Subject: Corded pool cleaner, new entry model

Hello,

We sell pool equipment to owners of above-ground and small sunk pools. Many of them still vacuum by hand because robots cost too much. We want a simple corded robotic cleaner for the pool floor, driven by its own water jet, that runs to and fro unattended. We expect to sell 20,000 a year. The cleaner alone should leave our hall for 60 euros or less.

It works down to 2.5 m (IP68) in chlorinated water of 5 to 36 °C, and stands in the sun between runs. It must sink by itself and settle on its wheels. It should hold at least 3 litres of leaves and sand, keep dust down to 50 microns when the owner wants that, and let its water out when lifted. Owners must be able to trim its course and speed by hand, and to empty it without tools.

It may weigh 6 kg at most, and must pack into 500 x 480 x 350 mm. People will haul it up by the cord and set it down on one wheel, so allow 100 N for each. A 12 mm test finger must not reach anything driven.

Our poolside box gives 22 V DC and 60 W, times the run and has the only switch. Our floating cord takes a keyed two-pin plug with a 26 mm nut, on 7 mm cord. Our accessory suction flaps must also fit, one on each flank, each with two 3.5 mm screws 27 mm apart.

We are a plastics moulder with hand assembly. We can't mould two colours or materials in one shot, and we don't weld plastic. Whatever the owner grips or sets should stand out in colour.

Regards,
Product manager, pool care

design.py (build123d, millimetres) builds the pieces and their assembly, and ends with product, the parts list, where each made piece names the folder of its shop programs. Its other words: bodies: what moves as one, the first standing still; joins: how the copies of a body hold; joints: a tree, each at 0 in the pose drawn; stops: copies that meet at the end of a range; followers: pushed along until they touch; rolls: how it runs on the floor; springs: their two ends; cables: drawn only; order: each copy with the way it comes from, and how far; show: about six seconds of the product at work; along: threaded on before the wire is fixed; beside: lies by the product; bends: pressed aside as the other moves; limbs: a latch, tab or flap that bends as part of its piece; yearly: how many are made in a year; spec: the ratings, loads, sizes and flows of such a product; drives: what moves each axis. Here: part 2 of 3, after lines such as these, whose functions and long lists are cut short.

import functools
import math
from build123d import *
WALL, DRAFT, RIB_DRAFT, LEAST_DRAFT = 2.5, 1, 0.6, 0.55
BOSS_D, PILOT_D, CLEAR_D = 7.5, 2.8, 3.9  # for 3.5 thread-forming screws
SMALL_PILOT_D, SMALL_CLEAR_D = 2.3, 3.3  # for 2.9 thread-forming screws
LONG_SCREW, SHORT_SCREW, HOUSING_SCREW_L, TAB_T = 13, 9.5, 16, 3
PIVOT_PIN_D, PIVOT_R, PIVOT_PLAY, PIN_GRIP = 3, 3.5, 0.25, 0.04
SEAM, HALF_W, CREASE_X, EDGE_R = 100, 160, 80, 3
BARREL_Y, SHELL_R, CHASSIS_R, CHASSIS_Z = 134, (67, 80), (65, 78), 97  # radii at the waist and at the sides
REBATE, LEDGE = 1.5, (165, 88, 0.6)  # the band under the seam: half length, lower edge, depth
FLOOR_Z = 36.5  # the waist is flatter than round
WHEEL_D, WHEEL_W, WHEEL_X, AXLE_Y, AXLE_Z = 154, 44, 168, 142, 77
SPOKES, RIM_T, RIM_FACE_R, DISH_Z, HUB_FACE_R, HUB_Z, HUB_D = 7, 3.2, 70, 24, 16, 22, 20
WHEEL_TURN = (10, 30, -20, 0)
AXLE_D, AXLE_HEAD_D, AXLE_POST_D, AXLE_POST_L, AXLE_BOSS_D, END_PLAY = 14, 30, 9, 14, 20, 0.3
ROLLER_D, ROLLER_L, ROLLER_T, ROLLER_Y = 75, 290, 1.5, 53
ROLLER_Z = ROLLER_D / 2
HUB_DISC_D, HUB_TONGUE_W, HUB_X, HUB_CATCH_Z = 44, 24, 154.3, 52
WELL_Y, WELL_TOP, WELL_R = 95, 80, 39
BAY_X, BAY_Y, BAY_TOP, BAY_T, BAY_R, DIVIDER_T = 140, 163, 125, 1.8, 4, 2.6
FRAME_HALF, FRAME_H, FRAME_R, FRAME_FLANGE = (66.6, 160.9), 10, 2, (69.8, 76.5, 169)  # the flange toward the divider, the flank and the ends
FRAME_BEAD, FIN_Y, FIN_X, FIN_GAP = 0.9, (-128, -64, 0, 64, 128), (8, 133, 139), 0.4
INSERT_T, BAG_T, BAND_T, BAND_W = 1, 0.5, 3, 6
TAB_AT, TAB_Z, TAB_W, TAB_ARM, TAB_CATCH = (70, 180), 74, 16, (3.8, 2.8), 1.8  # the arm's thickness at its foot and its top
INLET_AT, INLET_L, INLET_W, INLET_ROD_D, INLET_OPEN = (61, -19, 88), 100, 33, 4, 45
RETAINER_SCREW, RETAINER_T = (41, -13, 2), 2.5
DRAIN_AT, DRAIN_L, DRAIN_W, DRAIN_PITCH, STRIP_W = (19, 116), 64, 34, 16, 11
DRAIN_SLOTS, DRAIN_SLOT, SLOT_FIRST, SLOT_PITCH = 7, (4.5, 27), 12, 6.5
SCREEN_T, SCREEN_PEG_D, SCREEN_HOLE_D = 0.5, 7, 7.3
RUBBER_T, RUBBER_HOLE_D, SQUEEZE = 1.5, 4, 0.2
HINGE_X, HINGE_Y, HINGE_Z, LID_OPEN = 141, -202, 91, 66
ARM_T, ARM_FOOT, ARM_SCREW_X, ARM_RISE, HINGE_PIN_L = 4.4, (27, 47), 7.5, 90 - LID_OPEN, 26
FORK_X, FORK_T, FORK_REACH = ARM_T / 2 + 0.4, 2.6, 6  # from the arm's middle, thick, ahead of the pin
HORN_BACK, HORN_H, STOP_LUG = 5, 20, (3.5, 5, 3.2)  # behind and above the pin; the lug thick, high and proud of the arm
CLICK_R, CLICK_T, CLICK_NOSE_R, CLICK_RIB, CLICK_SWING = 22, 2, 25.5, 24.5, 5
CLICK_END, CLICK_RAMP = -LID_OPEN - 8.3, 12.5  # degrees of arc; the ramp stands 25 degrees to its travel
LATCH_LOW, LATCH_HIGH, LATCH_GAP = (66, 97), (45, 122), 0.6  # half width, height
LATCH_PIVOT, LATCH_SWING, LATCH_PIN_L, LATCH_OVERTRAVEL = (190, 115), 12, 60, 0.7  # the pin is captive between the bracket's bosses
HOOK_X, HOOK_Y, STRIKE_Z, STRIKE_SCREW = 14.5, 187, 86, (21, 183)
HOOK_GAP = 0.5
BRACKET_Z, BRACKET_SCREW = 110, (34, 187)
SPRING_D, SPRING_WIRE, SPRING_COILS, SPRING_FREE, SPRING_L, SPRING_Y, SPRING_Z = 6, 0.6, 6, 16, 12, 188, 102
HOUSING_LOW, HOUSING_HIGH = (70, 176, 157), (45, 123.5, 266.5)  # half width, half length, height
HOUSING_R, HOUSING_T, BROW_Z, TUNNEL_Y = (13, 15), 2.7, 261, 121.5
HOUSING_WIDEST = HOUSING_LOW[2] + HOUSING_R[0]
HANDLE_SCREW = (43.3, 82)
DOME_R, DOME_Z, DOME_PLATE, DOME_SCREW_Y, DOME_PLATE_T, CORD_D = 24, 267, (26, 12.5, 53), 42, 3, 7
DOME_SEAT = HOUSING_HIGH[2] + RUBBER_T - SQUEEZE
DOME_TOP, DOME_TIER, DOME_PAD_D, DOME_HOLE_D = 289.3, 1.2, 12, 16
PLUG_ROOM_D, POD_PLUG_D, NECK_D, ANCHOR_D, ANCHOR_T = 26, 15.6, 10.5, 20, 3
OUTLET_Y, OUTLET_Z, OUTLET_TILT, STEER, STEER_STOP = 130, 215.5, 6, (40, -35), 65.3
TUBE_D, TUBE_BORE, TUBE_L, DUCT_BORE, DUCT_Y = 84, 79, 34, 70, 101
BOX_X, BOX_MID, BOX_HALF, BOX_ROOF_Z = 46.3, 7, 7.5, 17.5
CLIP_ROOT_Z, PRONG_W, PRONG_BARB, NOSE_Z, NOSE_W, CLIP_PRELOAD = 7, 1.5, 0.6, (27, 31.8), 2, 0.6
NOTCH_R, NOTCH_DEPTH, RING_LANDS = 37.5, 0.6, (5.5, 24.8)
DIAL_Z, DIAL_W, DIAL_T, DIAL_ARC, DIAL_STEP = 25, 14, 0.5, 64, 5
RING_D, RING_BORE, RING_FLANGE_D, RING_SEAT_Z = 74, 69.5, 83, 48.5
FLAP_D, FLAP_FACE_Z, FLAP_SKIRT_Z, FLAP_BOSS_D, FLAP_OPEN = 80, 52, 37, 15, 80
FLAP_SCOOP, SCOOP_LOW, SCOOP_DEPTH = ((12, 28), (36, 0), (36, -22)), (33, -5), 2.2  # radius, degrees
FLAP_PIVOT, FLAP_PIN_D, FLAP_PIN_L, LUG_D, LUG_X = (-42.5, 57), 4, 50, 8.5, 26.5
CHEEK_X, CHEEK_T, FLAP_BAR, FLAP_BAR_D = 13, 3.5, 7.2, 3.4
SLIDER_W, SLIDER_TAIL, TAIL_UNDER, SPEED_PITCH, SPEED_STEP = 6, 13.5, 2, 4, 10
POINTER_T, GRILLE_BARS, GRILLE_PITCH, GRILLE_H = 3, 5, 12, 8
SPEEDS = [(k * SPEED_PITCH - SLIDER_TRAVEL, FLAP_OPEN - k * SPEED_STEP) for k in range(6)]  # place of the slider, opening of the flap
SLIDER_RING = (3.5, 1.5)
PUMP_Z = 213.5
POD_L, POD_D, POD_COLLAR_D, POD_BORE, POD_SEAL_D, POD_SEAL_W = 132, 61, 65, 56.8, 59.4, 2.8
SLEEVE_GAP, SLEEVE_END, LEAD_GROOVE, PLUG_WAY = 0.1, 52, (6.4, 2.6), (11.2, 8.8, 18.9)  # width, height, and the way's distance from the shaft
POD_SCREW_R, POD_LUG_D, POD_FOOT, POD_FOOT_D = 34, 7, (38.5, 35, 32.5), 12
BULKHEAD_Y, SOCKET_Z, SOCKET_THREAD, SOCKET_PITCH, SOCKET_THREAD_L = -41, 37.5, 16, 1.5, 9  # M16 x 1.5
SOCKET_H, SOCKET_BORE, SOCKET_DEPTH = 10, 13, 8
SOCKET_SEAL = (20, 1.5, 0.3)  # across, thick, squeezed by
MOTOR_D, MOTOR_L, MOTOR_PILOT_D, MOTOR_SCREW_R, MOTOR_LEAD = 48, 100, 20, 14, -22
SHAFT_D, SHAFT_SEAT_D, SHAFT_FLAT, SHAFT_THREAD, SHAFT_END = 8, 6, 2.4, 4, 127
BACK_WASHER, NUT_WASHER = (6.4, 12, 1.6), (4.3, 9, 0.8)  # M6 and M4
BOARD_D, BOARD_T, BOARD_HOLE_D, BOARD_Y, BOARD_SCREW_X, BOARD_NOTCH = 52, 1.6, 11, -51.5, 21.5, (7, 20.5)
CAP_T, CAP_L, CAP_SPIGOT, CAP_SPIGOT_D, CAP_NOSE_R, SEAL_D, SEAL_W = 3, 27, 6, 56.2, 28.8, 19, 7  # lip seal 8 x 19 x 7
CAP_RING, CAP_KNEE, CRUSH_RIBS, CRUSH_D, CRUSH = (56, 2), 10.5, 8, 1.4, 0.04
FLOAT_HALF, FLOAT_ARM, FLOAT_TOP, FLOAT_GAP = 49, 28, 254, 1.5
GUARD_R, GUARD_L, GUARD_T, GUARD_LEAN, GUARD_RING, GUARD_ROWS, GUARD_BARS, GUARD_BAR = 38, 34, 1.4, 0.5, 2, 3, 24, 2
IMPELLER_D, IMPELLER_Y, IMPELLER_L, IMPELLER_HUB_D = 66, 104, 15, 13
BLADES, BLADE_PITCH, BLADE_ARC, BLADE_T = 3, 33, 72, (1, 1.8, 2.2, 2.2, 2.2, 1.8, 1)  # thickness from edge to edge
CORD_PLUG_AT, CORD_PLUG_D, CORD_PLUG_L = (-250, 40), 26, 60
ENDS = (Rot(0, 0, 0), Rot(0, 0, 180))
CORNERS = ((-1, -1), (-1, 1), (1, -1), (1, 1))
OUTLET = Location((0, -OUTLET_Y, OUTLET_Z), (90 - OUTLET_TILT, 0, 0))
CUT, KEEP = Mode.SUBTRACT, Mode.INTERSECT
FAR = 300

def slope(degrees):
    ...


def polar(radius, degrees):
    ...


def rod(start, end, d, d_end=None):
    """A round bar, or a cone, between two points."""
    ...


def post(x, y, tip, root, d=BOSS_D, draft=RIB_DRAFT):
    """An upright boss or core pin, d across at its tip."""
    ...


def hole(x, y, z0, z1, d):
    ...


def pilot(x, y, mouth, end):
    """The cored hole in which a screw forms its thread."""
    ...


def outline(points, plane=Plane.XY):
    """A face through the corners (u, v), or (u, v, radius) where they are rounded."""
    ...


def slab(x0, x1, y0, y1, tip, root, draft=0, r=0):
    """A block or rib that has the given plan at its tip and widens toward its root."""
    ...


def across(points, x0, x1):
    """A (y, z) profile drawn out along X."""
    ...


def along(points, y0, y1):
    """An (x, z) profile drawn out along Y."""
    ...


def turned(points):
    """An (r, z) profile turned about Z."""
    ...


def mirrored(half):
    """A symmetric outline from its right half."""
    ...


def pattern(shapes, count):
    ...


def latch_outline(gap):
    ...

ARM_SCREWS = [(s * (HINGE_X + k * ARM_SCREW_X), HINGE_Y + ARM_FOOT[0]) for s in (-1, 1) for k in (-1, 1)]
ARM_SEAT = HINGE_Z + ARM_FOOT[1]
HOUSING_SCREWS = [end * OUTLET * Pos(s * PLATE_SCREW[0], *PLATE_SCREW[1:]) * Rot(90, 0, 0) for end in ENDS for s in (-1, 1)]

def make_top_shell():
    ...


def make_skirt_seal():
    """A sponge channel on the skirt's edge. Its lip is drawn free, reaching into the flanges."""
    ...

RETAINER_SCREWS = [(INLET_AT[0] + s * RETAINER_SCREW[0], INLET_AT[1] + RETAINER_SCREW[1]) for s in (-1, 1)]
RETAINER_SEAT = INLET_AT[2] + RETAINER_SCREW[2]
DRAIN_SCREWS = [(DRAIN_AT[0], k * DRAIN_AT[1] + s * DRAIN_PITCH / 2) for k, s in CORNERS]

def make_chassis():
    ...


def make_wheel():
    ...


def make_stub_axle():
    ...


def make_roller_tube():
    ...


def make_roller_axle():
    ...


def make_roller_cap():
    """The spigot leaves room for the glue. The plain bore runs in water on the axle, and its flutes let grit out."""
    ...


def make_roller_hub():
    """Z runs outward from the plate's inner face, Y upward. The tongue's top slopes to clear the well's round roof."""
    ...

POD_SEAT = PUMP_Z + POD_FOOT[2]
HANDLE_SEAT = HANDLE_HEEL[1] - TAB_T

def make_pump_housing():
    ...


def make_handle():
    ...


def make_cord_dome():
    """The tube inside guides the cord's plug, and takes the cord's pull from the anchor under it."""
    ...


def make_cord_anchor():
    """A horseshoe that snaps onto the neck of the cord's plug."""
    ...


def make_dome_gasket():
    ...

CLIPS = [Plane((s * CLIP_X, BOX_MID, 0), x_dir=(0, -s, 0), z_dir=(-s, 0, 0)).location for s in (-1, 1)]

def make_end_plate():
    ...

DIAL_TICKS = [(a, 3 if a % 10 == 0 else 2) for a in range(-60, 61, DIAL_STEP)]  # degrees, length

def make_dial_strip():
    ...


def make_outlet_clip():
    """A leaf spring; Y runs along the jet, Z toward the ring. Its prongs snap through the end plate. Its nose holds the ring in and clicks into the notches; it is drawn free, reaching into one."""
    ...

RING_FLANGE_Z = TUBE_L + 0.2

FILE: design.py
@functools.cache
def make_outlet_ring():
    r, land, z0, z1 = RING_D / 2, TUBE_BORE / 2 - 0.1, RING_FLANGE_Z, RING_FLANGE_Z + 2
    (py, pz), arm, tip = FLAP_PIVOT, CHEEK_X + CHEEK_T + END_PLAY, RING_FLANGE_D / 2 + 7.5
    front, nose = NOSE_Z[1] + 0.5, math.degrees(math.asin(BOX_MID / NOTCH_R))
    with BuildPart() as ring:
        with BuildSketch(Plane.XZ):  # ramps lift the clips' noses over the lands, whose steep backs let a screwdriver prise the ring out
            (a, b), back = RING_LANDS, (land - NOTCH_R) * slope(30) + 0.9
            steps = [(r - 0.7, 1), (land, a), (land, a + 0.9), (r, a + back + 0.3), (r, b - 4), (land, b), (land, b + 0.9), (NOTCH_R - 0.05, b + back), (NOTCH_R - 0.05, front)]
            add(outline([(0, 1), *steps, (land + 0.25, front), (land + 0.25, z0), (RING_FLANGE_D / 2, z0), (RING_FLANGE_D / 2, z1), (r + 0.1, z1), (r - 0.1, RING_SEAT_Z), (0, RING_SEAT_Z)]))
        revolve()
        with BuildSketch(Plane.XY.offset(b + 0.5)):  # a notch for each tick of the dial
            notches = [polar(NOTCH_R + NOTCH_DEPTH * k, nose + a + k * DIAL_STEP / 2) for a, _ in DIAL_TICKS for k in (0, 1)]
            (first, _), crest = DIAL_TICKS[0], NOTCH_R + NOTCH_DEPTH
            add(outline(mirrored([polar(crest, nose - STEER_STOP - 1), polar(crest, nose + first - DIAL_STEP / 2), *notches, polar(crest, nose + STEER_STOP + 1)])))
        extrude(amount=front - b)
        with BuildSketch(Plane.XY.offset(z0)):  # shelves that carry the hinge arms with the stops, and the pointer
            add(outline(mirrored([(arm + 3.4, -30), (arm + 3.4, py - 6, 3), (CHEEK_X + 2, py - 12, 3)])))
            add(outline(mirrored([(7, r + 1), (POINTER_T / 2 + 0.4, tip)])))
        extrude(amount=2)
        for s in (-1, 1):
            side = across([(py + 12.5, z1 - 1), (py + 12, RING_SEAT_Z - 2), (py + 6, RING_SEAT_Z - 1), (py + LUG_D / 2 - 0.3, pz), (py - LUG_D / 2 + 0.2, pz), (py - LUG_D / 2 - 0.4, z1 - 1)], -FAR, FAR)
            add(side & slab(s * (arm + 0.2), s * (arm + 3), -FAR, FAR, pz, z0, RIB_DRAFT))
            add(rod((s * (arm + 0.2), py, pz), (s * LUG_X, py, pz), LUG_D, LUG_D - 0.3))
        for x, opening in SPEEDS:  # one rib for each speed; the slider's tail lands square on it
            c, s = polar(1, opening)
            low, high = ((py - out * c + TAIL_UNDER * s, pz - out * s - TAIL_UNDER * c) for out in (SLIDER_TAIL + 0.2, SLIDER_TAIL - 3))
            back = min(high[1], pz - FLAP_BAR - FLAP_BAR_D / 2 - 0.8)
            side = across([(low[0] - 0.2, z1 - 1), low, high, (high[0] + 3, back), (3 - r, back), (3 - r, z1 - 1)], -FAR, FAR)
            add(side & slab(x + 0.45, x + 1.95, -FAR, FAR, pz - 5, z0, RIB_DRAFT))
        add(across([(tip - 9, z0), (tip - 6, z0), (tip - 6, DIAL_Z + 3), (tip, DIAL_Z + 3), (tip, z1 + 6), (tip - 6.5, z1 + 6), (tip - 9, z1)], -POINTER_T / 2, POINTER_T / 2))  # pointer
        top = RING_SEAT_Z - 0.5
        grille = [slab(x - 0.65, x + 0.65, -r, r, top - GRILLE_H, top, DRAFT) for x in (GRILLE_PITCH * (k - GRILLE_BARS // 2) for k in range(GRILLE_BARS))]
        add(post(0, 0, RING_SEAT_Z + 1, 0, RING_BORE, RIB_DRAFT) - grille, mode=CUT)  # the bars keep fingers from the impeller
        add(rod((-LUG_X, py, pz), (LUG_X, py, pz), FLAP_PIN_D + PIVOT_PLAY), mode=CUT)
    return ring.part


SKIRT_CUT = [(-6, FLAP_SKIRT_Z - 1), (-20, RING_SEAT_Z - 2), (-20.5, RING_SEAT_Z), (-FAR, RING_SEAT_Z), (-FAR, FLAP_SKIRT_Z - 1)]


@functools.cache
def make_outlet_flap():
    r, face, seat, (py, pz) = FLAP_D / 2, FLAP_FACE_Z, RING_SEAT_Z, FLAP_PIVOT
    boss, outer = FLAP_BOSS_D / 2, CHEEK_X + CHEEK_T
    mouth = outline([polar(*c) for c in FLAP_SCOOP], Plane.XY.offset(face)).outer_wire()
    scoop = Solid.make_loft([mouth, Vertex(*polar(*SCOOP_LOW), face - SCOOP_DEPTH)], ruled=True)  # swept, and deepest near the rim
    with BuildPart() as flap:
        with BuildSketch(Plane.XZ):
            add(outline([(0, face + 4.2), (1, face + 4.2), (1.3, face + 3.6), (3.2, face + 3.6), (3.8, face + 4.8), (boss - 0.2, face + 4.8, 1.8), (boss, face), (r - 0.2, face, 1), (r + 0.1, FLAP_SKIRT_Z), (r - 1.8, FLAP_SKIRT_Z), (r - 2.1, seat),
                         (r - 8, seat), (boss + 2, seat + 1.4), (boss - 2, seat + 1.4), (boss - 2.2, face + 1.8), (0, face + 1.8)]))
        revolve()
        add(pattern([Rot(0, 0, 90) * scoop], SPOKES), mode=CUT)
        add(across(SKIRT_CUT, -FAR, FAR), mode=CUT)
        add(slab(-FAR, FAR, -20.5, -FAR, seat - 1, face + 1) - hole(0, 0, 0, FAR, FLAP_D - 4), mode=CUT)
        add(slab(-outer + 0.3, outer - 0.3, -20, -FLAP_D / 2 + 2.5, face + 1.5, seat, DRAFT, 3))  # the speed scale
        add(slab(-CHEEK_X, CHEEK_X, -23, -30, seat + 2.4, seat - 2, 5), mode=CUT)
        add([slab(x - 0.3, x + 0.3, -34, -37, face + 1.1, face + 2) for x, _ in SPEEDS], mode=CUT)
        for s in (-1, 1):
            side = across([(py + 13, face - 1), (py + 12, face + 2.5), (py + 2, pz + 4.2, 4), (py - 10, pz + 2.5, 2), (py - 10.2, pz - 2.5, 2), (py, pz - 4.2), (py + 5, face - 1)], -FAR, FAR)
            add(side & slab(s * (CHEEK_X + 0.12), s * (outer - 0.12), -FAR, FAR, pz + 5, seat, RIB_DRAFT))
        add(rod((-outer + 1, py - FLAP_BAR, pz), (outer - 1, py - FLAP_BAR, pz), FLAP_BAR_D))
        add(rod((-outer - 1, py, pz), (outer + 1, py, pz), FLAP_PIN_D - PIN_GRIP), mode=CUT)
    return flap.part


@functools.cache
def make_flap_pin():
    """A straight knurl, 4.2 across, bites into the flap's last cheek; it is drawn plain"""
    with BuildPart() as pin:
        Cylinder(FLAP_PIN_D / 2, FLAP_PIN_L)
        chamfer(pin.edges().filter_by(GeomType.CIRCLE), 0.4)
    return pin.part


def slider_slot(grow):
    """Takes the O-ring whose grip on the pin keeps the slider where it is set."""
    r, half = SLIDER_RING[0] / 2 + SLIDER_RING[1] + grow, SLIDER_RING[1] / 2 + 0.05 + grow
    plan = Solid.extrude(outline(mirrored([(r + 0.15, -5), (r, r, r - 0.1)]), Plane.XY.offset(-2)), (0, 0, 4))
    return plan & across([(-5, -half - 0.12), (4, -half), (4, half), (-5, half + 0.12)], -5, 5)


@functools.cache
def make_speed_slider():
    """Z runs along the pin, X toward the scale, Y away from the flap. When the tail lands on a rib, the foot under the pointer bears on the scale and stops the flap."""
    bar, tail, foot = FLAP_BAR_D / 2 + 0.12, SLIDER_TAIL, FLAP_FACE_Z + 1.5 + 0.15 - FLAP_PIVOT[1]
    with BuildPart() as slider:
        with BuildSketch():
            add(outline([(-tail, -TAIL_UNDER), (-4.8, -TAIL_UNDER), (-4.6, -3.8, 1), (3.8, -3.8), (4.6, foot), (8.2, foot), (9, -2), (9, -0.6), (4.5, 2), (1, 6.5, 2), (-9, 6.5, 2), (-tail, 2.5, 2)]))
            with Locations((-FLAP_BAR, -3)):
                SlotCenterToCenter(6, 2 * bar, rotation=90, mode=CUT)
        extrude(amount=SLIDER_W / 2, both=True, taper=DRAFT)
        add([along([(4.2, s * SLIDER_W / 2), (9.2, s * 0.5), (9.2, s * SLIDER_W), (4.2, s * SLIDER_W)], -10, 10) for s in (-1, 1)], mode=CUT)  # pointer
        add([slab(-9, -2.2, 3.4, 4.7, s * 0.8, s * SLIDER_W, DRAFT) for s in (-1, 1)], mode=CUT)
        add([hole(0, 0, -SLIDER_W, SLIDER_W, FLAP_PIN_D + 0.15), slider_slot(0)], mode=CUT)
    return slider.part


# ---------------------------------------------------------------- pump unit

def on_pump_axis(shape):
    """From Z along the shaft, Y up, to Y along the shaft, Z up; +Z goes to -Y."""
    return Rot(90, 0, 0) * shape


def sleeve_r(y):
    """The pod lies close round the motor, so that the heat crosses only a film of air on its way to the water."""
    return MOTOR_D / 2 + SLEEVE_GAP + (y - BULKHEAD_Y) * slope(LEAST_DRAFT)


def pod_bore(s):
    """The pod's room from the bulkhead to end s, with the O-ring's seat."""
    end, floor = s * POD_L / 2, BULKHEAD_Y - TAB_T * (s < 0)
    step, r = end - s * POD_SEAL_W, POD_BORE / 2
    deep = [(sleeve_r(floor), floor), (sleeve_r(SLEEVE_END), SLEEVE_END), (r - 0.06, end - CAP_SPIGOT - 1)] if s > 0 else [(r - abs(step - floor) * slope(LEAST_DRAFT), floor)]
    profile = [(0, floor), *deep, (r, step), (POD_SEAL_D / 2, step), (POD_SEAL_D / 2, end - s * 0.5), (POD_SEAL_D / 2 + 0.4, end), (0, end)]
    return on_pump_axis(turned([(r, -y) for r, y in profile]))


def lead_groove(t):
    """The way over the motor for the socket's leads; with t, the ridge that covers it."""
    half, top = LEAD_GROOVE[0] / 2 + t, MOTOR_D / 2 + LEAD_GROOVE[1] + t
    return on_pump_axis(slab(-half, half, MOTOR_D / 3, top, TAB_T - BULKHEAD_Y, CAP_SPIGOT + 1 - POD_L / 2, LEAST_DRAFT, 1 + t))


MOTOR_HOLES = [polar(MOTOR_SCREW_R, a) for a in (45, 225)]


@functools.cache
def make_pod_body(socket_hole=SOCKET_THREAD):
    end, back, (fx, fy, fz) = POD_L / 2, BULKHEAD_Y - TAB_T, POD_FOOT
    collar, waist = POD_COLLAR_D / 2, [(sleeve_r(y) + WALL, y) for y in (BULKHEAD_Y + 1, SLEEVE_END - 1)]
    skin = [(0, -end), (collar, -end), (collar, 7 - end), (POD_D / 2, 10 - end), (POD_D / 2, back + 1), *waist, (collar, end - 6), (collar, end), (0, end)]
    with BuildPart() as motor_room:
        add([pod_bore(1), lead_groove(0)])
        rib = on_pump_axis(slab(MOTOR_D / 2, POD_D / 2, -0.6, 0.6, -SLEEVE_END, -BULKHEAD_Y, LEAST_DRAFT) - hole(0, 0, -FAR, FAR, MOTOR_D + 0.04))  # four of these centre the can
        add([Rot(0, 45 + 90 * k, 0) * rib for k in range(4)], mode=CUT)
    with BuildPart() as pod:
        add([on_pump_axis(turned([(r, -y) for r, y in skin])), lead_groove(WALL)])
        lug = along(mirrored([(POD_LUG_D / 2 + 0.3, MOTOR_D / 2 + 2), (POD_LUG_D / 2 - 0.1, POD_SCREW_R + POD_LUG_D / 2, POD_LUG_D / 2 - 0.2)]), end - 15, end)
        lug &= across([(end - 15, 0), (end - 15, MOTOR_D / 2 + 2), (end - 11, POD_SCREW_R + POD_LUG_D), (end, POD_SCREW_R + POD_LUG_D), (end, 0)], -FAR, FAR)
        add(pattern([Rot(0, 90 * k, 0) * lug for k in range(4)], 2))
        for i, k in CORNERS:  # hollow feet that reach up to the housing's roof
            add(post(i * fx, k * fy, fz, 0, POD_FOOT_D))
            add(slab(i * 10, i * (fx - 5), k * fy - 1.1, k * fy + 1.1, fz - 9, 0, RIB_DRAFT))
            add([post(i * fx, k * fy, fz - TAB_T, -1, 7.8), hole(i * fx, k * fy, 0, fz, CLEAR_D)], mode=CUT)
        add(post(0, 0, SOCKET_Z, MOTOR_D / 2 - 4, SOCKET_THREAD + 6.5, DRAFT))
        add([motor_room.part, pod_bore(-1)], mode=CUT)
        crest = (CAP_SPIGOT_D + CRUSH_D) / 2 - CRUSH  # crush ribs centre each cap, and with it its seal, on the shaft
        add([Rot(0, 360 * (k + 0.5) / CRUSH_RIBS, 0) * rod((0, s * (end - POD_SEAL_W), crest), (0, y, crest), CRUSH_D) for k in range(CRUSH_RIBS) for s, y in ((-1, back), (1, SLEEVE_END + 5))])
        add(post(0, 0, MOTOR_D / 2 - 4, SOCKET_Z, socket_hole, RIB_DRAFT * (socket_hole < SOCKET_THREAD)), mode=CUT)
        add([rod((s * BOARD_SCREW_X, BOARD_Y, 0), (s * BOARD_SCREW_X, back + 1, 0), 5.8, 6.1) for s in (-1, 1)])
        add([rod((s * BOARD_SCREW_X, BOARD_Y, 0), (s * BOARD_SCREW_X, back + 1, 0), SMALL_PILOT_D) for s in (-1, 1)], mode=CUT)
        with BuildSketch(Plane.XZ.offset(-back)):  # the motor's pilot and screws, and the ways for the leads' plugs
            Circle(MOTOR_PILOT_D / 2 + 0.05)
            with Locations(MOTOR_HOLES):
                Circle(2.25)
            with GridLocations(1, 2 * PLUG_WAY[2], 1, 2):
                RectangleRounded(*PLUG_WAY[:2], 1)
        extrude(amount=-TAB_T, mode=CUT)
        add(pattern([Rot(0, 90 * k, 0) * rod((0, end, POD_SCREW_R), (0, end - 10, POD_SCREW_R), SMALL_PILOT_D) for k in range(4)], 2), mode=CUT)
    return pod.part


def cap_room(t):
    r, shoulder = CAP_SPIGOT_D / 2 - t * 0.85, CAP_L - SEAL_W - t
    return [(r + 0.1, -CAP_SPIGOT), (r - 0.1, CAP_KNEE - t * 0.5), (SEAL_D / 2 + 2.6 - t * 0.6, shoulder)]


@functools.cache
def make_pod_cap():
    r, seat, floor = CAP_SPIGOT_D / 2, SEAL_D / 2 - 0.04, CAP_L - SEAL_W
    with BuildPart() as cap:
        with BuildSketch(Plane.XZ):
            add(outline([*cap_room(WALL), (SHAFT_D / 2 + 1, floor - WALL), (SHAFT_D / 2 + 1, floor), (seat, floor), (seat, CAP_L - 0.6), (seat + 0.4, CAP_L), (seat + 2.6, CAP_L), (seat + 2.8, floor + 0.3),
                         (CAP_NOSE_R - 0.2, CAP_KNEE), (CAP_NOSE_R, CAP_T), (CAP_NOSE_R, 0), (r, 0), (r, 1 - CAP_SPIGOT), (r - 0.6, -CAP_SPIGOT)]))
        revolve()
        with BuildSketch():
            Circle(POD_COLLAR_D / 2)
            Circle(r, mode=CUT)
            with PolarLocations(POD_SCREW_R, 4):
                Circle(POD_LUG_D / 2 + 0.2)
                Circle(SMALL_CLEAR_D / 2, mode=CUT)
        extrude(amount=CAP_T)
    return cap.part


GUARD_STEPS = [(GUARD_R + k * (GUARD_T + GUARD_LEAN), GUARD_RING + k * (GUARD_L - GUARD_RING) / GUARD_ROWS) for k in range(GUARD_ROWS + 1)]


def guard_room():
    """Each row of bars stands one wall further out than the ring before it, so that a plain mould forms the grid."""
    return turned([(0, GUARD_RING), *[p for (r, low), (_, high) in zip(GUARD_STEPS, GUARD_STEPS[1:]) for p in ((r, low), (r + GUARD_LEAN, high))], (0, GUARD_L)])


@functools.cache
def make_impeller_guard():
    with BuildPart() as guard:
        for r, z in GUARD_STEPS:
            add(post(0, 0, z - GUARD_RING, z, 2 * r - 0.2, DRAFT))
        for (r, low), (_, high) in zip(GUARD_STEPS, GUARD_STEPS[1:]):
            add(pattern([slab(r - 1, r + GUARD_T, -GUARD_BAR / 2, GUARD_BAR / 2, low - GUARD_RING, high - 1, DRAFT)], GUARD_BARS))
        add(guard_room(), mode=CUT)
        with BuildSketch():
            Circle(CAP_NOSE_R + 0.2)
            with PolarLocations(POD_SCREW_R, 4):
                Circle(SMALL_CLEAR_D / 2)
        extrude(amount=GUARD_RING, mode=CUT)
    return guard.part


def blade_height(degrees):
    return IMPELLER_L / 2 + degrees * BLADE_PITCH / 360


def under_blades():
    """The wedges of room between the blades and the hub's inner end; their steps lean, so that the mould's halves don't rub."""
    def section(angle, top):
        inner, outer, lean = IMPELLER_HUB_D / 2 - 1.5, IMPELLER_D / 2 + 3, angle / 30
        return Rot(0, 0, angle) * Wire.make_polygon([(inner, lean, -1), (outer + 1.5, lean, -1), (outer, 0, top), (inner, 0, top)])

    angles = [(BLADE_ARC + 4) * (k / 8 - 0.5) for k in range(9)]
    return pattern([Solid.make_loft([section(a, blade_height(a)) for a in angles])], BLADES)


@functools.cache
def make_impeller():
    with BuildPart() as blade:  # a right-handed screw face
        root = IMPELLER_HUB_D / 2 - 1
        for k, thick in enumerate(BLADE_T):
            a = BLADE_ARC * (k / (len(BLADE_T) - 1) - 0.5)
            with BuildSketch(Plane.XZ.rotated((0, 0, a))):
                with Locations((root, blade_height(a))):
                    Rectangle(IMPELLER_D / 2 - root, thick, align=(Align.MIN, Align.CENTER))
        loft()
    with BuildPart() as impeller:
        with BuildSketch():
            Circle(IMPELLER_HUB_D / 2)
        extrude(amount=IMPELLER_L, taper=RIB_DRAFT)
        add([post(0, 0, 0, IMPELLER_L, IMPELLER_HUB_D + 0.3) & wedge for wedge in under_blades()])  # the hub's draft turns round under each blade
        add(pattern([blade.part], BLADES))
        with BuildSketch(Plane.XY.offset(IMPELLER_L / 2)):  # fits the shaft's seat and its flat, and opens toward both ends
            Circle(SHAFT_SEAT_D / 2 + 0.04)
            with Locations((0, SHAFT_FLAT + 0.04)):
                Rectangle(SHAFT_D, SHAFT_D, align=(Align.CENTER, Align.MIN), mode=CUT)
        extrude(amount=IMPELLER_L / 2, both=True, taper=-LEAST_DRAFT, mode=CUT)
    return impeller.part


FLOAT_WIDEST = HOUSING_WIDEST - 2


@functools.cache
def make_float():
    """Rigid closed-cell foam that bears the motor's weight, so that the robot sinks upright. It lies between the deck and the pod's feet, and water passes round the pod."""
    (x0, _, z0), (x1, _, z1), r = HOUSING_LOW, HOUSING_HIGH, POD_D / 2 + FLOAT_GAP
    side = [(x0 - HOUSING_T - 1.8 - (x0 - x1) * (z - z0) / (z1 - z0), z) for z in (FLOAT_WIDEST, FLOAT_TOP)]
    with BuildPart() as foam:
        add(slab(-FAR, FAR, -FLOAT_HALF + 1, FLOAT_HALF - 1, PUMP_Z, FLOAT_WIDEST, 1.3))
        add(slab(-FAR, FAR, -FLOAT_HALF + 0.3, FLOAT_HALF - 0.3, z0, FLOAT_WIDEST, 1.8))
        add(slab(-FAR, FAR, -FLOAT_ARM + 1, FLOAT_ARM - 1, FLOAT_TOP, PUMP_Z, 1.3))
        add(along(mirrored([(x0 - 17, z0), side[0], (*side[1], 3)]), -FAR, FAR), mode=KEEP)
        add(along(mirrored([(r - 0.6, PUMP_Z - r, r - 2), (r + 1.2, FLOAT_TOP + 1)]), -FAR, FAR), mode=CUT)
    return foam.part


@functools.cache
def make_reversing_board():
    with BuildPart() as board:
        with BuildSketch():
            Circle(BOARD_D / 2)
            Circle(BOARD_HOLE_D / 2, mode=CUT)
            with GridLocations(2 * BOARD_SCREW_X, 1, 2, 1):
                Circle(SMALL_CLEAR_D / 2 - 0.05, mode=CUT)
            with GridLocations(1, 2 * BOARD_NOTCH[1] + BOARD_D, 1, 2):
                RectangleRounded(BOARD_NOTCH[0], BOARD_D, 1, mode=CUT)
        extrude(amount=BOARD_T)
    return board.part


# ---------------------------------------------------------------- hinge and latch

@functools.cache
def make_hinge_arm():
    """Z runs along the pin, X toward the latch, Y up. When the shell stands open, the lugs meet the horns of the chassis's fork and the finger has clicked over a rib."""
    (fy, fz), heel = ARM_FOOT, polar(PIVOT_R, 90 + ARM_RISE)
    knee = (15, heel[1] + (15 - heel[0]) * slope(ARM_RISE), 2)
    horn = FORK_REACH + (SEAM - REBATE - HINGE_Z) * slope(RIB_DRAFT)
    with BuildPart() as arm:
        with BuildSketch():
            Circle(PIVOT_R)
            add(outline([heel, (0, -PIVOT_R), (CLICK_R, -PIVOT_R - 1), (fy + 6, fz - 1), (fy - 6, fz - 1), knee]))
            with BuildLine():
                inner, outer, crest = CLICK_R - CLICK_T / 2, CLICK_R + CLICK_T / 2, CLICK_END + CLICK_RAMP
                back, front = CenterArc((0, 0), inner, CLICK_END, 10 - CLICK_END), CenterArc((0, 0), outer, crest + CLICK_RAMP, 10 - crest - CLICK_RAMP)
                Polyline(back @ 0, polar(outer, CLICK_END), polar(CLICK_NOSE_R, crest), polar(CLICK_NOSE_R, crest + 2), front @ 0)
                Line(back @ 1, front @ 1)
            make_face()
            Circle((PIVOT_PIN_D + PIVOT_PLAY) / 2, mode=CUT)
        extrude(amount=ARM_T / 2, both=True)
        with BuildSketch(Plane.XY.rotated((0, 0, RIB_DRAFT - LID_OPEN))):
            with Locations((horn, HORN_H)):
                Rectangle(*STOP_LUG[:2], align=(Align.MIN, Align.MAX))
        extrude(amount=ARM_T / 2 + STOP_LUG[2], both=True, taper=LEAST_DRAFT)
        with BuildSketch():
            with Locations((fy, fz - TAB_T / 2)):
                Rectangle(13, TAB_T)
        extrude(amount=ARM_SCREW_X + 4.5, both=True, taper=0.55)
        add([rod((fy, fz - TAB_T - 1, s * ARM_SCREW_X), (fy, fz + 1, s * ARM_SCREW_X), CLEAR_D) for s in (-1, 1)], mode=CUT)
    return arm.part


LATCH_FACE = [(BARREL_Y + SHELL_R[0] + proud, z) for proud, z in ((2, LATCH_LOW[1]), (1.2, 110), (-2, LATCH_HIGH[1] + 1))]


def latch_face(depth):
    """All that lies behind the button's curved face, from depth under it."""
    with BuildPart() as behind:
        with BuildSketch(Plane.YZ):
            with BuildLine():
                arc = ThreePointArc([(y - depth, z) for y, z in LATCH_FACE])
                Polyline(arc @ 1, (150, LATCH_HIGH[1] + 1), (150, LATCH_LOW[1]), arc @ 0)
            make_face()
        extrude(amount=LATCH_LOW[0] + 5, both=True)
    return behind.part


LATCH_SEAT = SPRING_Y + SPRING_L
PEG_D, PEG_L = SPRING_D - 2 * SPRING_WIRE - 0.5, 4.3

@functools.cache
def make_latch():
    (py, pz), low, catch = LATCH_PIVOT, LATCH_LOW[1], STRIKE_Z - HOOK_GAP
    with BuildPart() as latch:
        with BuildSketch(Plane.XZ.offset(-py)):
            add(outline([(*p, 1.5) for p in latch_outline(0)]))
        extrude(amount=-15)
        add(latch_face(0), mode=KEEP)
        add(latch_face(WALL), mode=CUT)
        web = [(py + 11.5, low), (py + 10.8, 110), (py + 8.5, pz + 4.5), (py - 3, pz + 4), (py - 13, BRACKET_Z + 3), (py - 13, BRACKET_Z + 0.1), (HOOK_Y - 3, BRACKET_Z + 0.05), (HOOK_Y - 3, STRIKE_Z + 2), (HOOK_Y, STRIKE_Z + 2), (HOOK_Y, low - 1)]
        for s in (-1, 1):  # webs, hook and spring seat
            add(across(web, -FAR, FAR) & Rot(-90, 0, 0) * slab(s * (HOOK_X - 2.6), s * (HOOK_X - 0.25), -FAR, 0, py - 14, py + 12, 0.55))
        add(across([(HOOK_Y - 3, low - 3), (HOOK_Y - 3, catch - 8), (HOOK_Y - 1, catch - 8), (HOOK_Y + 3, catch - 1.2), (HOOK_Y + 3, catch), (HOOK_Y, catch), (HOOK_Y, low - 3)], -HOOK_X, HOOK_X))
        add(rod((0, LATCH_SEAT, SPRING_Z), (0, LATCH_SEAT + 2, SPRING_Z), SPRING_D + 1.5))
        add(rod((0, LATCH_SEAT - PEG_L, SPRING_Z), (0, LATCH_SEAT, SPRING_Z), PEG_D - 0.4, PEG_D))
        add(rod((-HOOK_X - 1, py, pz), (HOOK_X + 1, py, pz), PIVOT_PIN_D + PIVOT_PLAY), mode=CUT)
    return latch.part


@functools.cache
def make_latch_bracket():
    (py, pz), (sx, sy), ear, under = LATCH_PIVOT, BRACKET_SCREW, HOOK_X + END_PLAY, BRACKET_Z - TAB_T
    with BuildPart() as bracket:
        with BuildSketch(Plane.XY.offset(under)):
            add(outline(mirrored([(sx + 5, py - 17, 3), (sx + 5, py + 3.8, 3), (ear, py + 3.8), (ear, py - 9), (HOOK_X - 3.6, py - 9), (HOOK_X - 3.6, SPRING_Y)])))
            with Locations((-sx, sy), (sx, sy)):
                Circle(CLEAR_D / 2, mode=CUT)
        extrude(amount=TAB_T)
        for s in (-1, 1):
            side = across([(py - 8, under + 1), (py + 3.8, under + 1), (py + 3.5, pz + PIVOT_R, PIVOT_R - 0.2), (py - 3.5, pz + PIVOT_R, PIVOT_R - 0.2)], -FAR, FAR)
            add(side & slab(s * (ear + 0.15), s * (ear + 3), 0, FAR, pz + 4, under, RIB_DRAFT))
        add(slab(-6, 6, SPRING_Y - 2.6, SPRING_Y - 0.1, SPRING_Z - 3.8, under + 1, RIB_DRAFT))
        add(rod((0, SPRING_Y + PEG_L, SPRING_Z), (0, SPRING_Y - 1, SPRING_Z), PEG_D - 0.4, PEG_D))
        add(rod((-ear - 4, py, pz), (ear + 4, py, pz), PIVOT_PIN_D - PIN_GRIP), mode=CUT)
    return bracket.part


@functools.cache
def make_latch_strike():
    (sx, sy), edge = STRIKE_SCREW, HOOK_Y + 0.4
    with BuildPart() as strike:
        with BuildSketch():
            add(outline(mirrored([(HOOK_X + 1, edge, 0.8), (HOOK_X + 1, sy - 5, 2), (sx + 5, sy - 5, 3), (sx + 5, edge + 6, 2)])))
            with Locations((-sx, sy), (sx, sy)):
                Circle(CLEAR_D / 2, mode=CUT)
        extrude(amount=TAB_T)
        add(slab(-sx - 2, sx + 2, edge + 3.3, edge + 5.8, 8, 1, DRAFT))
    return strike.part


@functools.cache
def make_latch_spring():
    with BuildPart() as spring:
        with BuildSketch():
            Circle(SPRING_D / 2)
            Circle(SPRING_D / 2 - SPRING_WIRE, mode=CUT)
        extrude(amount=SPRING_L)
    return spring.part


# ---------------------------------------------------------------- filters and valves

def frame_wall(grow, top, bottom=0, draft=0):
    """The floor of the filter frame's groove, grown by what lies on it. Z runs from the flange's seat down into the well, so the water presses the cloth onto the ribs."""
    return slab(-FRAME_HALF[0] - grow, FRAME_HALF[0] + grow, -FRAME_HALF[1] - grow, FRAME_HALF[1] + grow, top, bottom, draft, max(FRAME_R + grow, 0))


GROOVE_W = BAND_W + 0.2


@functools.cache
def make_filter_frame():
    """X runs toward the flank. The bag's band lies between the flange and the bead."""
    (hx, hy), (inner, outer, end), columns, rows, rib = FRAME_HALF, FRAME_FLANGE, 3, 7, 2
    with BuildPart() as frame:
        with BuildSketch():
            add(outline([(-inner, -end, 1), (outer, -end, 6), (outer, end, 6), (-inner, end, 1)]))
        extrude(amount=-WALL)
        add([frame_wall(0, FRAME_H), frame_wall(FRAME_BEAD - 0.1, FRAME_H, GROOVE_W, DRAFT)])
        px, py = (2 * hx - rib) / columns, (2 * hy - rib) / rows
        window = slab((rib - px) / 2, (px - rib) / 2, (rib - py) / 2, (py - rib) / 2, FRAME_H + 1, -WALL, DRAFT)
        add([place * window for place in GridLocations(px, py, columns, rows)], mode=CUT)
    return frame.part


INSERT_CORNERS = mirrored([(FRAME_HALF[0] + FRAME_BEAD - 0.2, s * (FRAME_HALF[1] + FRAME_BEAD - 0.2), FRAME_R + FRAME_BEAD) for s in (-1, 1)])


@functools.cache
def make_fine_insert():
    with BuildPart() as felt:
        with BuildSketch():
            add(outline(INSERT_CORNERS))
        extrude(amount=INSERT_T)
    return felt.part


BAG_HEM = GROOVE_W - 0.1


@functools.cache
def make_filter_bag():
    """Its corners are pleated and its hem is folded into the band's seam; both are drawn flat"""
    with BuildPart() as bag:
        add(frame_wall(FRAME_BEAD + BAG_T, FRAME_H + INSERT_T + BAG_T, BAG_HEM))
        add(frame_wall(FRAME_BEAD, FRAME_H + INSERT_T), mode=CUT)
    return bag.part


@functools.cache
def make_elastic_band():
    """Stretched into the frame's groove. It seals on the well's wall, which squeezes it 30%, wherever the suction lifts the frame; it is drawn at its free thickness."""
    with BuildPart() as band:
        add(frame_wall(BAND_T, BAG_HEM, BAG_HEM - BAND_W))
        chamfer(band.faces().sort_by(Axis.Z)[-1].edges(), BAND_T - FRAME_BEAD - BAG_T - 0.1)
        add(frame_wall(0, FRAME_H), mode=CUT)
    return band.part


@functools.cache
def make_retaining_tab():
    """X points away from the filter, Y up, from the screw's seat. The thumb lip leans back, under the swing of the shell's skirt."""
    face, catch, (foot, top) = FRAME_FLANGE[2] + 0.1 - TAB_AT[1], BAY_TOP + WALL + 0.3 - TAB_Z, TAB_ARM
    with BuildPart() as tab:
        with BuildSketch():
            add(outline([(face, 0, 1), (5, 0), (5, foot), (face + foot, foot, 1.5), (face + top, catch + 1), (face + 6.8, catch + 6), (face + 5.4, catch + 7.2), (face + 1, catch + 4),
                         (face - TAB_CATCH, catch + 0.6), (face - TAB_CATCH, catch), (face, catch)]))
        extrude(amount=TAB_W / 2, taper=RIB_DRAFT)
        mirror(about=Plane.XY)
        add(rod((0, -1, 0), (0, foot + 1, 0), CLEAR_D), mode=CUT)
    return tab.part


@functools.cache
def make_inlet_flap():
    r, half = INLET_ROD_D / 2, INLET_L / 2
    with BuildPart() as flap:
        with BuildSketch():
            Rectangle(INLET_L, INLET_W, align=(Align.CENTER, Align.MIN))
        extrude(amount=-r)
        add(rod((-half - 6, 0, 0), (half + 6, 0, 0), INLET_ROD_D))
        add([slab(x - 0.6, x + 0.6, 0, INLET_W - 1, 1.8, -1, DRAFT) for x in range(-48, 49, 24)])
        add(slab(-48, 48, INLET_W - 2.2, INLET_W - 1, 1.8, -1, DRAFT))
        add(slab(-8, 8, 0, -(INLET_AT[2] - WELL_TOP - WALL) / math.sin(math.radians(INLET_OPEN)), 1.8, 0))  # heel that ends its swing
    return flap.part


@functools.cache
def make_flap_retainer():
    (sx, sy, under), r, x = RETAINER_SCREW, INLET_ROD_D / 2 + 0.15, INLET_L / 2 + END_PLAY
    with BuildPart() as retainer:
        with BuildSketch(Plane.XY.offset(under + 0.2)):
            add(outline(mirrored([(x + 4, sy - 4.5, 2), (x + 4, 4.5), (x, 4.5), (x, sy + 4.5, 1)])))
            with Locations((-sx, sy), (sx, sy)):
                Circle(CLEAR_D / 2, mode=CUT)
        extrude(amount=RETAINER_T - 0.2)
        add([post(s * sx, sy, under, under + 1, BOSS_D) - hole(s * sx, sy, 0, 5, CLEAR_D) for s in (-1, 1)])
        add([slab(i * (x + 0.1), i * (x + 3.9), k * (r + 0.07), k * 4.4, -1.8, under + 1, DRAFT) for i, k in CORNERS])
    return retainer.part


DRAIN_CORNERS = [(x - STRIP_W / 2, s * DRAIN_W / 2, 3) for x, s in ((0, -1), (DRAIN_L, -1), (DRAIN_L, 1), (0, 1))]


@functools.cache
def make_drain_flap():
    with BuildPart() as flap:
        with BuildSketch():
            add(outline(DRAIN_CORNERS))
            with GridLocations(1, DRAIN_PITCH, 1, 2):
                Circle(RUBBER_HOLE_D / 2, mode=CUT)
        extrude(amount=RUBBER_T)
    return flap.part


@functools.cache
def make_drain_strip():
    with BuildPart() as strip:
        with BuildSketch():
            RectangleRounded(STRIP_W, DRAIN_W, 3)
            with GridLocations(1, DRAIN_PITCH, 1, 2):
                Circle(CLEAR_D / 2, mode=CUT)
        extrude(amount=TAB_T)
    return strip.part


SCREEN_HOLES = [(0, s * DRAIN_PITCH / 2) for s in (-1, 1)]


@functools.cache
def make_drain_screen():
    """Lies over a drain's slots, so that the dirt stays in when the water runs out."""
    with BuildPart() as mesh:
        with BuildSketch():
            add(outline(DRAIN_CORNERS))
            with Locations(SCREEN_HOLES):
                Circle(SCREEN_HOLE_D / 2, mode=CUT)
        extrude(amount=SCREEN_T)
    return mesh.part


@functools.cache
def make_screen_frame():
    """Holds the screen's edge down. Its pegs stand in the floor and take the drain strip's screws."""
    tip, (wide, long) = 0.3 - SCREEN_T - WALL, DRAIN_SLOT
    near, far = SLOT_FIRST - wide / 2, SLOT_FIRST + (DRAIN_SLOTS - 1) * SLOT_PITCH + wide / 2
    with BuildPart() as frame:
        with BuildSketch():
            add(outline(DRAIN_CORNERS))
            add(outline([(x, s * long / 2, 1) for x, s in ((near, -1), (far, -1), (far, 1), (near, 1))]), mode=CUT)
        extrude(amount=TAB_T)
        add([post(x, y, *ends, SCREEN_PEG_D) for x, y in SCREEN_HOLES for ends in ((tip, 0), (tip + LONG_SCREW - 1, 0))])
        add([pilot(x, y, tip, tip + LONG_SCREW - 3) for x, y in SCREEN_HOLES], mode=CUT)
    return frame.part


# ---------------------------------------------------------------- bought parts

@functools.cache
def make_motor_stator():
    """Z runs from the mounting face into the can."""
    r, pilot, bore = MOTOR_D / 2, MOTOR_PILOT_D / 2, SHAFT_D / 2 + 0.03
    with BuildPart() as can:
        with BuildSketch(Plane.XZ):
            add(outline([(bore, -TAB_T), (pilot - 0.5, -TAB_T), (pilot, 0.5 - TAB_T), (pilot, 0), (r, 0, 1), (r, MOTOR_L, 1), (pilot, MOTOR_L), (pilot, MOTOR_L + TAB_T), (bore, MOTOR_L + TAB_T),
                         (bore, MOTOR_L - 6), (r - 2, MOTOR_L - 6), (r - 2, MOTOR_L - 14), (r - 7, MOTOR_L - 14), (r - 7, 30), (r - 2, 30), (r - 2, 9), (bore, 9)]))
        revolve()
        add([hole(-x, y, 0, 7, 4) for x, y in MOTOR_HOLES], mode=CUT)
    return can.part


@functools.cache
def make_motor_rotor():
    """Z runs along the shaft from the pod's middle. Each impeller is clamped between two washers, and the outer one lands on steel after 0.1 of squeeze."""
    r, face, hub = SHAFT_D / 2, BULKHEAD_Y, IMPELLER_Y + IMPELLER_L - 0.1
    seat, shoulder = SHAFT_SEAT_D / 2, IMPELLER_Y - BACK_WASHER[2]
    armature = [(r, face + 9.1), (9, face + 9.1), (9, face + 24), (14, face + 26), (16.5, face + 31), (16.5, face + 85), (14, face + 90), (6, face + 91), (6, face + MOTOR_L - 6.1), (r, face + MOTOR_L - 6.1)]
    end = [(r, shoulder - 0.8), (r - 0.2, shoulder), (seat, shoulder), (seat, hub - 0.3), (seat - 0.2, hub), (SHAFT_THREAD / 2, hub), (SHAFT_THREAD / 2, SHAFT_END), (0, SHAFT_END)]
    with BuildPart() as rotor:
        with BuildSketch(Plane.XZ):
            add(outline([*[(x, -z) for x, z in end[::-1]], *armature, *end]))
        revolve()
        add([slab(-r, r, SHAFT_FLAT, r + 1, s * IMPELLER_Y, s * SHAFT_END) for s in (-1, 1)], mode=CUT)
    return rotor.part


@functools.cache
def make_shaft_seal():
    r, lip = SEAL_D / 2, SHAFT_D / 2
    with BuildPart() as seal:
        with BuildSketch(Plane.XZ):
            add(outline([(lip, 0), (r, 0), (r, SEAL_W), (r - 1.5, SEAL_W), (r - 1.5, 1.8), (lip + 2, 1.8), (lip + 2, SEAL_W - 1), (lip + 0.6, SEAL_W - 1), (lip, SEAL_W - 2), (lip + 0.8, 2), (lip, 0.8)]))
        revolve()
    return seal.part


@functools.cache
def make_o_ring(bore, cord):
    with BuildPart() as ring:
        Torus((bore + cord) / 2, cord / 2)
    return ring.part


@functools.cache
def make_ring(bore, d, high):
    with BuildPart() as ring:
        with BuildSketch():
            Circle(d / 2)
            Circle(bore / 2, mode=CUT)
        extrude(amount=high)
    return ring.part


@functools.cache
def make_dowel(d, length):
    with BuildPart() as pin:
        Cylinder(d / 2, length, align=(Align.CENTER, Align.CENTER, Align.MIN))
        chamfer(pin.edges().filter_by(GeomType.CIRCLE), d / 10)
    return pin.part


@functools.cache
def make_screw(d, length, head, high, point):
    with BuildPart() as screw:
        with BuildSketch(Plane.XZ):
            add(outline([(0, -length), (d / 2 - point / 2, -length), (d / 2, point - length), (d / 2, 0), (head / 2, 0), (head / 2, high * 0.55), (head / 3, high), (0, high)]))
        revolve()
        with BuildSketch(Plane.XY.offset(high)):
            Rectangle(d, d / 4)
            Rectangle(d / 4, d)
        extrude(amount=-high / 2, mode=CUT)
    return screw.part


@functools.cache
def make_lock_nut():
    with BuildPart() as nut:
        with BuildSketch():
            RegularPolygon(3.5, 6, major_radius=False)
        extrude(amount=3.2)
        add(hole(0, 0, 3.2, 5, 6.6))
        add(hole(0, 0, 0, 5, SHAFT_THREAD), mode=CUT)
    return nut.part


@functools.cache
def make_pod_socket():
    """Potted, so that the pod stays sealed whatever befalls the cord; its contacts are left undrawn."""
    with BuildPart() as socket:
        with BuildSketch():
            RegularPolygon(10, 6, major_radius=False)
        extrude(amount=3)
        add([hole(0, 0, -SOCKET_THREAD_L, 0, SOCKET_THREAD), hole(0, 0, 0, SOCKET_H, 18)])
        add(hole(0, 0, SOCKET_H - SOCKET_DEPTH, SOCKET_H, SOCKET_BORE) - slab(-1, 1, SOCKET_BORE / 2 - 1.5, SOCKET_BORE, 0, SOCKET_H), mode=CUT)
    return socket.part


SOCKET_SEAT = PUMP_Z + SOCKET_Z + SOCKET_SEAL[1] - SOCKET_SEAL[2]


@functools.cache
def make_pod_plug():
    """Moulded onto the cord. Z runs up from the anchor's seat: below it the keyed nose, above it a soft bell mouth that eases the cord's bend."""
    r, neck, nose, cord = POD_PLUG_D / 2, NECK_D / 2, SOCKET_BORE / 2, CORD_D / 2
    face, top = SOCKET_SEAT + SOCKET_H - DOME_SEAT, DOME_TOP - DOME_SEAT
    tip = face - SOCKET_DEPTH + 0.5
    with BuildPart() as plug:
        with BuildSketch(Plane.XZ):
            add(outline([(0, tip), (nose - 0.5, tip), (nose, tip + 0.5), (nose, face), (r, face), (r, 0.1), (neck, 0.1), (neck, ANCHOR_T + 0.2), (r, ANCHOR_T + 0.2), (r, top), (r - 1, top),
                         (cord, top - 5, 8), (cord, top - 10), (0, top - 10)]))
        revolve()
        add(slab(-1.1, 1.1, nose - 1.6, r, tip, face), mode=CUT)
    return plug.part


@functools.cache
def make_cord_plug():
    """Z runs from the cord to the two keyed contacts; the nut clamps it to the swivel."""
    r = CORD_PLUG_D / 2
    with BuildPart() as plug:
        with BuildSketch(Plane.XZ):
            add(outline([(0, 0), (5, 0), (6.5, 16), (9.5, 20), (9.5, 32), (r, 33, 1), (r, CORD_PLUG_L - 6, 1), (7.5, CORD_PLUG_L - 6), (7.5, CORD_PLUG_L), (0, CORD_PLUG_L)]))
        revolve()
        with BuildSketch(Plane.XY.offset(CORD_PLUG_L)):
            with GridLocations(6, 1, 2, 1):
                Circle(1.3)
            with Locations((0, 7.5)):
                Rectangle(3, 4)
        extrude(amount=-6, mode=CUT)
    return plug.part


# ---------------------------------------------------------------- places

def facing(at, z, x=None):
    return Plane(at, x_dir=x, z_dir=z).location


DOWN, UP = (0, 0, -1), (0, 0, 1)
PUMP_ENDS = [end * facing((0, 0, PUMP_Z), (0, -1, 0), (1, 0, 0)) for end in ENDS]
OUTLETS = [end * OUTLET for end in ENDS]
RINGS = [place * Rot(0, 0, -turn) for place, turn in zip(OUTLETS, STEER)]
FLAP_HINGES = [place * facing((0, *FLAP_PIVOT), (1, 0, 0), (0, 1, 0)) for place in RINGS]
AXLES = [facing((0, k * AXLE_Y, AXLE_Z), (i, 0, 0), (0, i, 0)) for i, k in CORNERS]
ROLLER_ENDS = [facing((0, k * ROLLER_Y, ROLLER_Z), (i, 0, 0), (0, i, 0)) for k, i in CORNERS]
FRAMES = [end * facing((BAY_X / 2, 0, BAY_TOP), DOWN, (1, 0, 0)) for end in ENDS]
TABS = [facing((i * TAB_AT[0], k * TAB_AT[1], TAB_Z), (k, 0, 0), (0, k, 0)) for i, k in CORNERS]
INLETS = [end * Pos(*INLET_AT) for end in ENDS]
DRAINS = [end * Pos(DRAIN_AT[0], k * DRAIN_AT[1], FLOOR_Z - RUBBER_T) for end in ENDS for k in (-1, 1)]
BOARD = facing((0, BOARD_Y, PUMP_Z), (0, -1, 0), (1, 0, 0))
ARMS = [facing((s * HINGE_X, HINGE_Y, HINGE_Z), (1, 0, 0), (0, 1, 0)) for s in (-1, 1)]
MOTOR_SCREWS = [facing((x, BULKHEAD_Y - TAB_T, PUMP_Z + z), (0, -1, 0)) for x, z in MOTOR_HOLES]

if __name__ == "__main__":
    long_screw, short_screw = make_screw(3.5, LONG_SCREW, 6.6, 2.9, 2.8), make_screw(3.5, SHORT_SCREW, 6.6, 2.9, 2.8)
    cap_screw, board_screw, motor_screw = make_screw(2.9, 13, 5.5, 2.4, 2.3), make_screw(2.9, 9.5, 5.5, 2.4, 2.3), make_screw(4, 8, 8, 3.1, 0.5)
    assembly = Compound(children=[
        Location() * make_chassis(),  # Chassis-1
        Location() * make_top_shell(),  # Top shell-1
        Location() * make_skirt_seal(),  # Skirt seal-1
        Location() * make_pump_housing(),  # Pump housing-1
        *[end * make_handle() for end in ENDS],  # Handle
        Location((0, 0, HOUSING_HIGH[2])) * make_dome_gasket(),  # Dome gasket-1
        Location((0, 0, DOME_SEAT)) * make_cord_dome(),  # Cord dome-1
        Location((0, 0, DOME_SEAT)) * make_pod_plug(),  # Pod plug-1
        Location((0, 0, DOME_SEAT + 0.1)) * make_cord_anchor(),  # Cord anchor-1
        *[place * make_end_plate() for place in OUTLETS],  # End plate
        *[place * make_dial_strip() for place in OUTLETS],  # Dial strip
        *[place * side * make_outlet_clip() for place in OUTLETS for side in CLIPS],  # Outlet clip
        *[place * make_outlet_ring() for place in RINGS],  # Outlet ring
        *[place * make_outlet_flap() for place in RINGS],  # Outlet flap
        *[place * make_flap_pin() for place in FLAP_HINGES],  # Flap pin
        *[place * make_speed_slider() for place in FLAP_HINGES],  # Speed slider
        *[place * make_o_ring(*SLIDER_RING) for place in FLAP_HINGES],  # Slider O-ring
        Location((0, 0, PUMP_Z)) * make_pod_body(),  # Pod body-1
        facing((0, BULKHEAD_Y, PUMP_Z), (0, 1, 0), (-1, 0, 0)) * make_motor_stator(),  # Motor stator-1
        facing((0, 0, PUMP_Z), (0, 1, 0), (-1, 0, 0)) * make_motor_rotor(),  # Motor rotor-1
        BOARD * make_reversing_board(),  # Reversing board-1
        Location((0, 0, PUMP_Z + SOCKET_Z)) * make_ring(SOCKET_THREAD, *SOCKET_SEAL[:2]),  # Socket seal-1
        Location((0, 0, SOCKET_SEAT)) * make_pod_socket(),  # Pod socket-1
        Location() * make_float(),  # Float-1
        *[place * Pos(0, 0, POD_L / 2) * make_pod_cap() for place in PUMP_ENDS],  # Pod cap
        *[place * Pos(0, 0, (POD_L - POD_SEAL_W) / 2) * make_o_ring(*CAP_RING) for place in PUMP_ENDS],  # Cap O-ring
        *[place * Pos(0, 0, POD_L / 2 + CAP_L - SEAL_W) * make_shaft_seal() for place in PUMP_ENDS],  # Shaft seal
        *[place * Pos(0, 0, POD_L / 2 + CAP_T) * make_impeller_guard() for place in PUMP_ENDS],  # Impeller guard
        *[place * Pos(0, 0, IMPELLER_Y - BACK_WASHER[2]) * make_ring(*BACK_WASHER) for place in PUMP_ENDS],  # Backing washer
        *[place * Pos(0, 0, IMPELLER_Y) * make_impeller() for place in PUMP_ENDS],  # Impeller
        *[place * Pos(0, 0, IMPELLER_Y + IMPELLER_L) * make_ring(*NUT_WASHER) for place in PUMP_ENDS],  # Impeller washer
        *[place * Pos(0, 0, IMPELLER_Y + IMPELLER_L + NUT_WASHER[2]) * make_lock_nut() for place in PUMP_ENDS],  # Impeller nut
        *[place * Pos(0, 0, WHEEL_X) * Rot(0, 0, turn) * make_wheel() for place, turn in zip(AXLES, WHEEL_TURN)],  # Wheel
        *[place * Pos(0, 0, HALF_W + END_PLAY) * make_stub_axle() for place in AXLES],  # Stub axle
        *[place * make_roller_tube() for place in ROLLER_ENDS[::2]],  # Roller tube
        *[place * make_roller_axle() for place in ROLLER_ENDS[::2]],  # Roller axle
        *[place * Pos(0, 0, ROLLER_L / 2) * make_roller_cap() for place in ROLLER_ENDS],  # Roller cap
        *[place * Pos(0, 0, HUB_X) * make_roller_hub() for place in ROLLER_ENDS],  # Roller hub
        *[place * make_inlet_flap() for place in INLETS],  # Inlet flap
        *[place * make_flap_retainer() for place in INLETS],  # Flap retainer
        *[place * make_drain_flap() for place in DRAINS],  # Drain flap
        *[place * Pos(0, 0, SQUEEZE - TAB_T) * make_drain_strip() for place in DRAINS],  # Drain strip
        *[place * Pos(0, 0, RUBBER_T + WALL) * make_drain_screen() for place in DRAINS],  # Drain screen
        *[place * Pos(0, 0, RUBBER_T + WALL + SCREEN_T) * make_screen_frame() for place in DRAINS],  # Screen frame
        *[place * make_filter_frame() for place in FRAMES],  # Filter frame
        *[place * Pos(0, 0, FRAME_H) * make_fine_insert() for place in FRAMES],  # Fine insert
        *[place * make_filter_bag() for place in FRAMES],  # Filter bag
        *[place * make_elastic_band() for place in FRAMES],  # Elastic band
        *[place * make_retaining_tab() for place in TABS],  # Retaining tab
        *[place * make_hinge_arm() for place in ARMS],  # Hinge arm
        *[facing((s * (HINGE_X - 7.5), HINGE_Y, HINGE_Z), (s, 0, 0)) * make_dowel(PIVOT_PIN_D, HINGE_PIN_L) for s in (-1, 1)],  # Hinge pin
        Location() * make_latch(),  # Latch-1
        Location() * make_latch_bracket(),  # Latch bracket-1
        facing((-LATCH_PIN_L / 2, *LATCH_PIVOT), (1, 0, 0)) * make_dowel(PIVOT_PIN_D, LATCH_PIN_L),  # Latch pin-1
        facing((0, SPRING_Y, SPRING_Z), (0, 1, 0)) * make_latch_spring(),  # Latch spring-1
        Location((0, 0, STRIKE_Z)) * make_latch_strike(),  # Latch strike-1
        facing((*CORD_PLUG_AT, CORD_PLUG_D / 2), (0, -1, 0), (1, 0, 0)) * make_cord_plug(),  # Cord plug-1
        *[place * make_ring(*NUT_WASHER[:2], 0.5) for place in MOTOR_SCREWS],  # Motor washer
        *[place * Pos(0, 0, 0.5) * motor_screw for place in MOTOR_SCREWS],  # Motor screw
        *[BOARD * Pos(s * BOARD_SCREW_X, 0, BOARD_T) * board_screw for s in (-1, 1)],  # Board screw
        *[place * Pos(*polar(POD_SCREW_R, 90 * k), POD_L / 2 + CAP_T + 2) * cap_screw for place in PUMP_ENDS for k in range(4)],  # Cap screw
        *[facing((i * POD_FOOT[0], k * POD_FOOT[1], POD_SEAT - TAB_T), DOWN) * long_screw for i, k in CORNERS],  # Pod screw
        *[facing((i * HANDLE_SCREW[0], k * HANDLE_SCREW[1], HANDLE_SEAT), DOWN) * long_screw for i, k in CORNERS],  # Handle screw
        *[place * make_screw(3.5, HOUSING_SCREW_L, 6.6, 2.9, 2.8) for place in HOUSING_SCREWS],  # Housing screw
        *[Location((0, s * DOME_SCREW_Y, DOME_SEAT + DOME_PLATE_T + 1.2)) * long_screw for s in (-1, 1)],  # Dome screw
        *[facing((x, y, ARM_SEAT - TAB_T + 0.06), DOWN) * long_screw for x, y in ARM_SCREWS],  # Hinge screw
        *[facing((s * BRACKET_SCREW[0], BRACKET_SCREW[1], BRACKET_Z - TAB_T), DOWN) * long_screw for s in (-1, 1)],  # Bracket screw
        *[Location((s * STRIKE_SCREW[0], STRIKE_SCREW[1], STRIKE_Z + TAB_T)) * long_screw for s in (-1, 1)],  # Strike screw
        *[Location((i * TAB_AT[0], k * TAB_AT[1], TAB_Z + TAB_ARM[0])) * long_screw for i, k in CORNERS],  # Tab screw
        *[place * Pos(0, 0, HALF_W + END_PLAY + AXLE_POST_L + TAB_T) * long_screw for place in AXLES],  # Axle screw
        *[end * Pos(x, y, RETAINER_SEAT + RETAINER_T) * short_screw for end in ENDS for x, y in RETAINER_SCREWS],  # Retainer screw
        *[end * facing((x, y, FLOOR_Z - RUBBER_T + SQUEEZE - TAB_T), DOWN) * long_screw for end in ENDS for x, y in DRAIN_SCREWS],  # Drain screw
    ])

# ---------------------------------------------------------------- product

BLACK, MATT, GREEN, RED, GREY, BLUE = "#141416 gloss plastic", "#1c1c1e plastic", "#a6dc3c plastic", "#d81e28 plastic", "#c8c8c4 plastic", "#1e78d2 plastic"
STEEL, RUBBER = "stainless steel", "black rubber"


def copies(name, *numbers):
    return [f"{name}-{n}" for n in (range(1, numbers[0] + 1) if len(numbers) == 1 else range(numbers[0], numbers[1] + 1))]
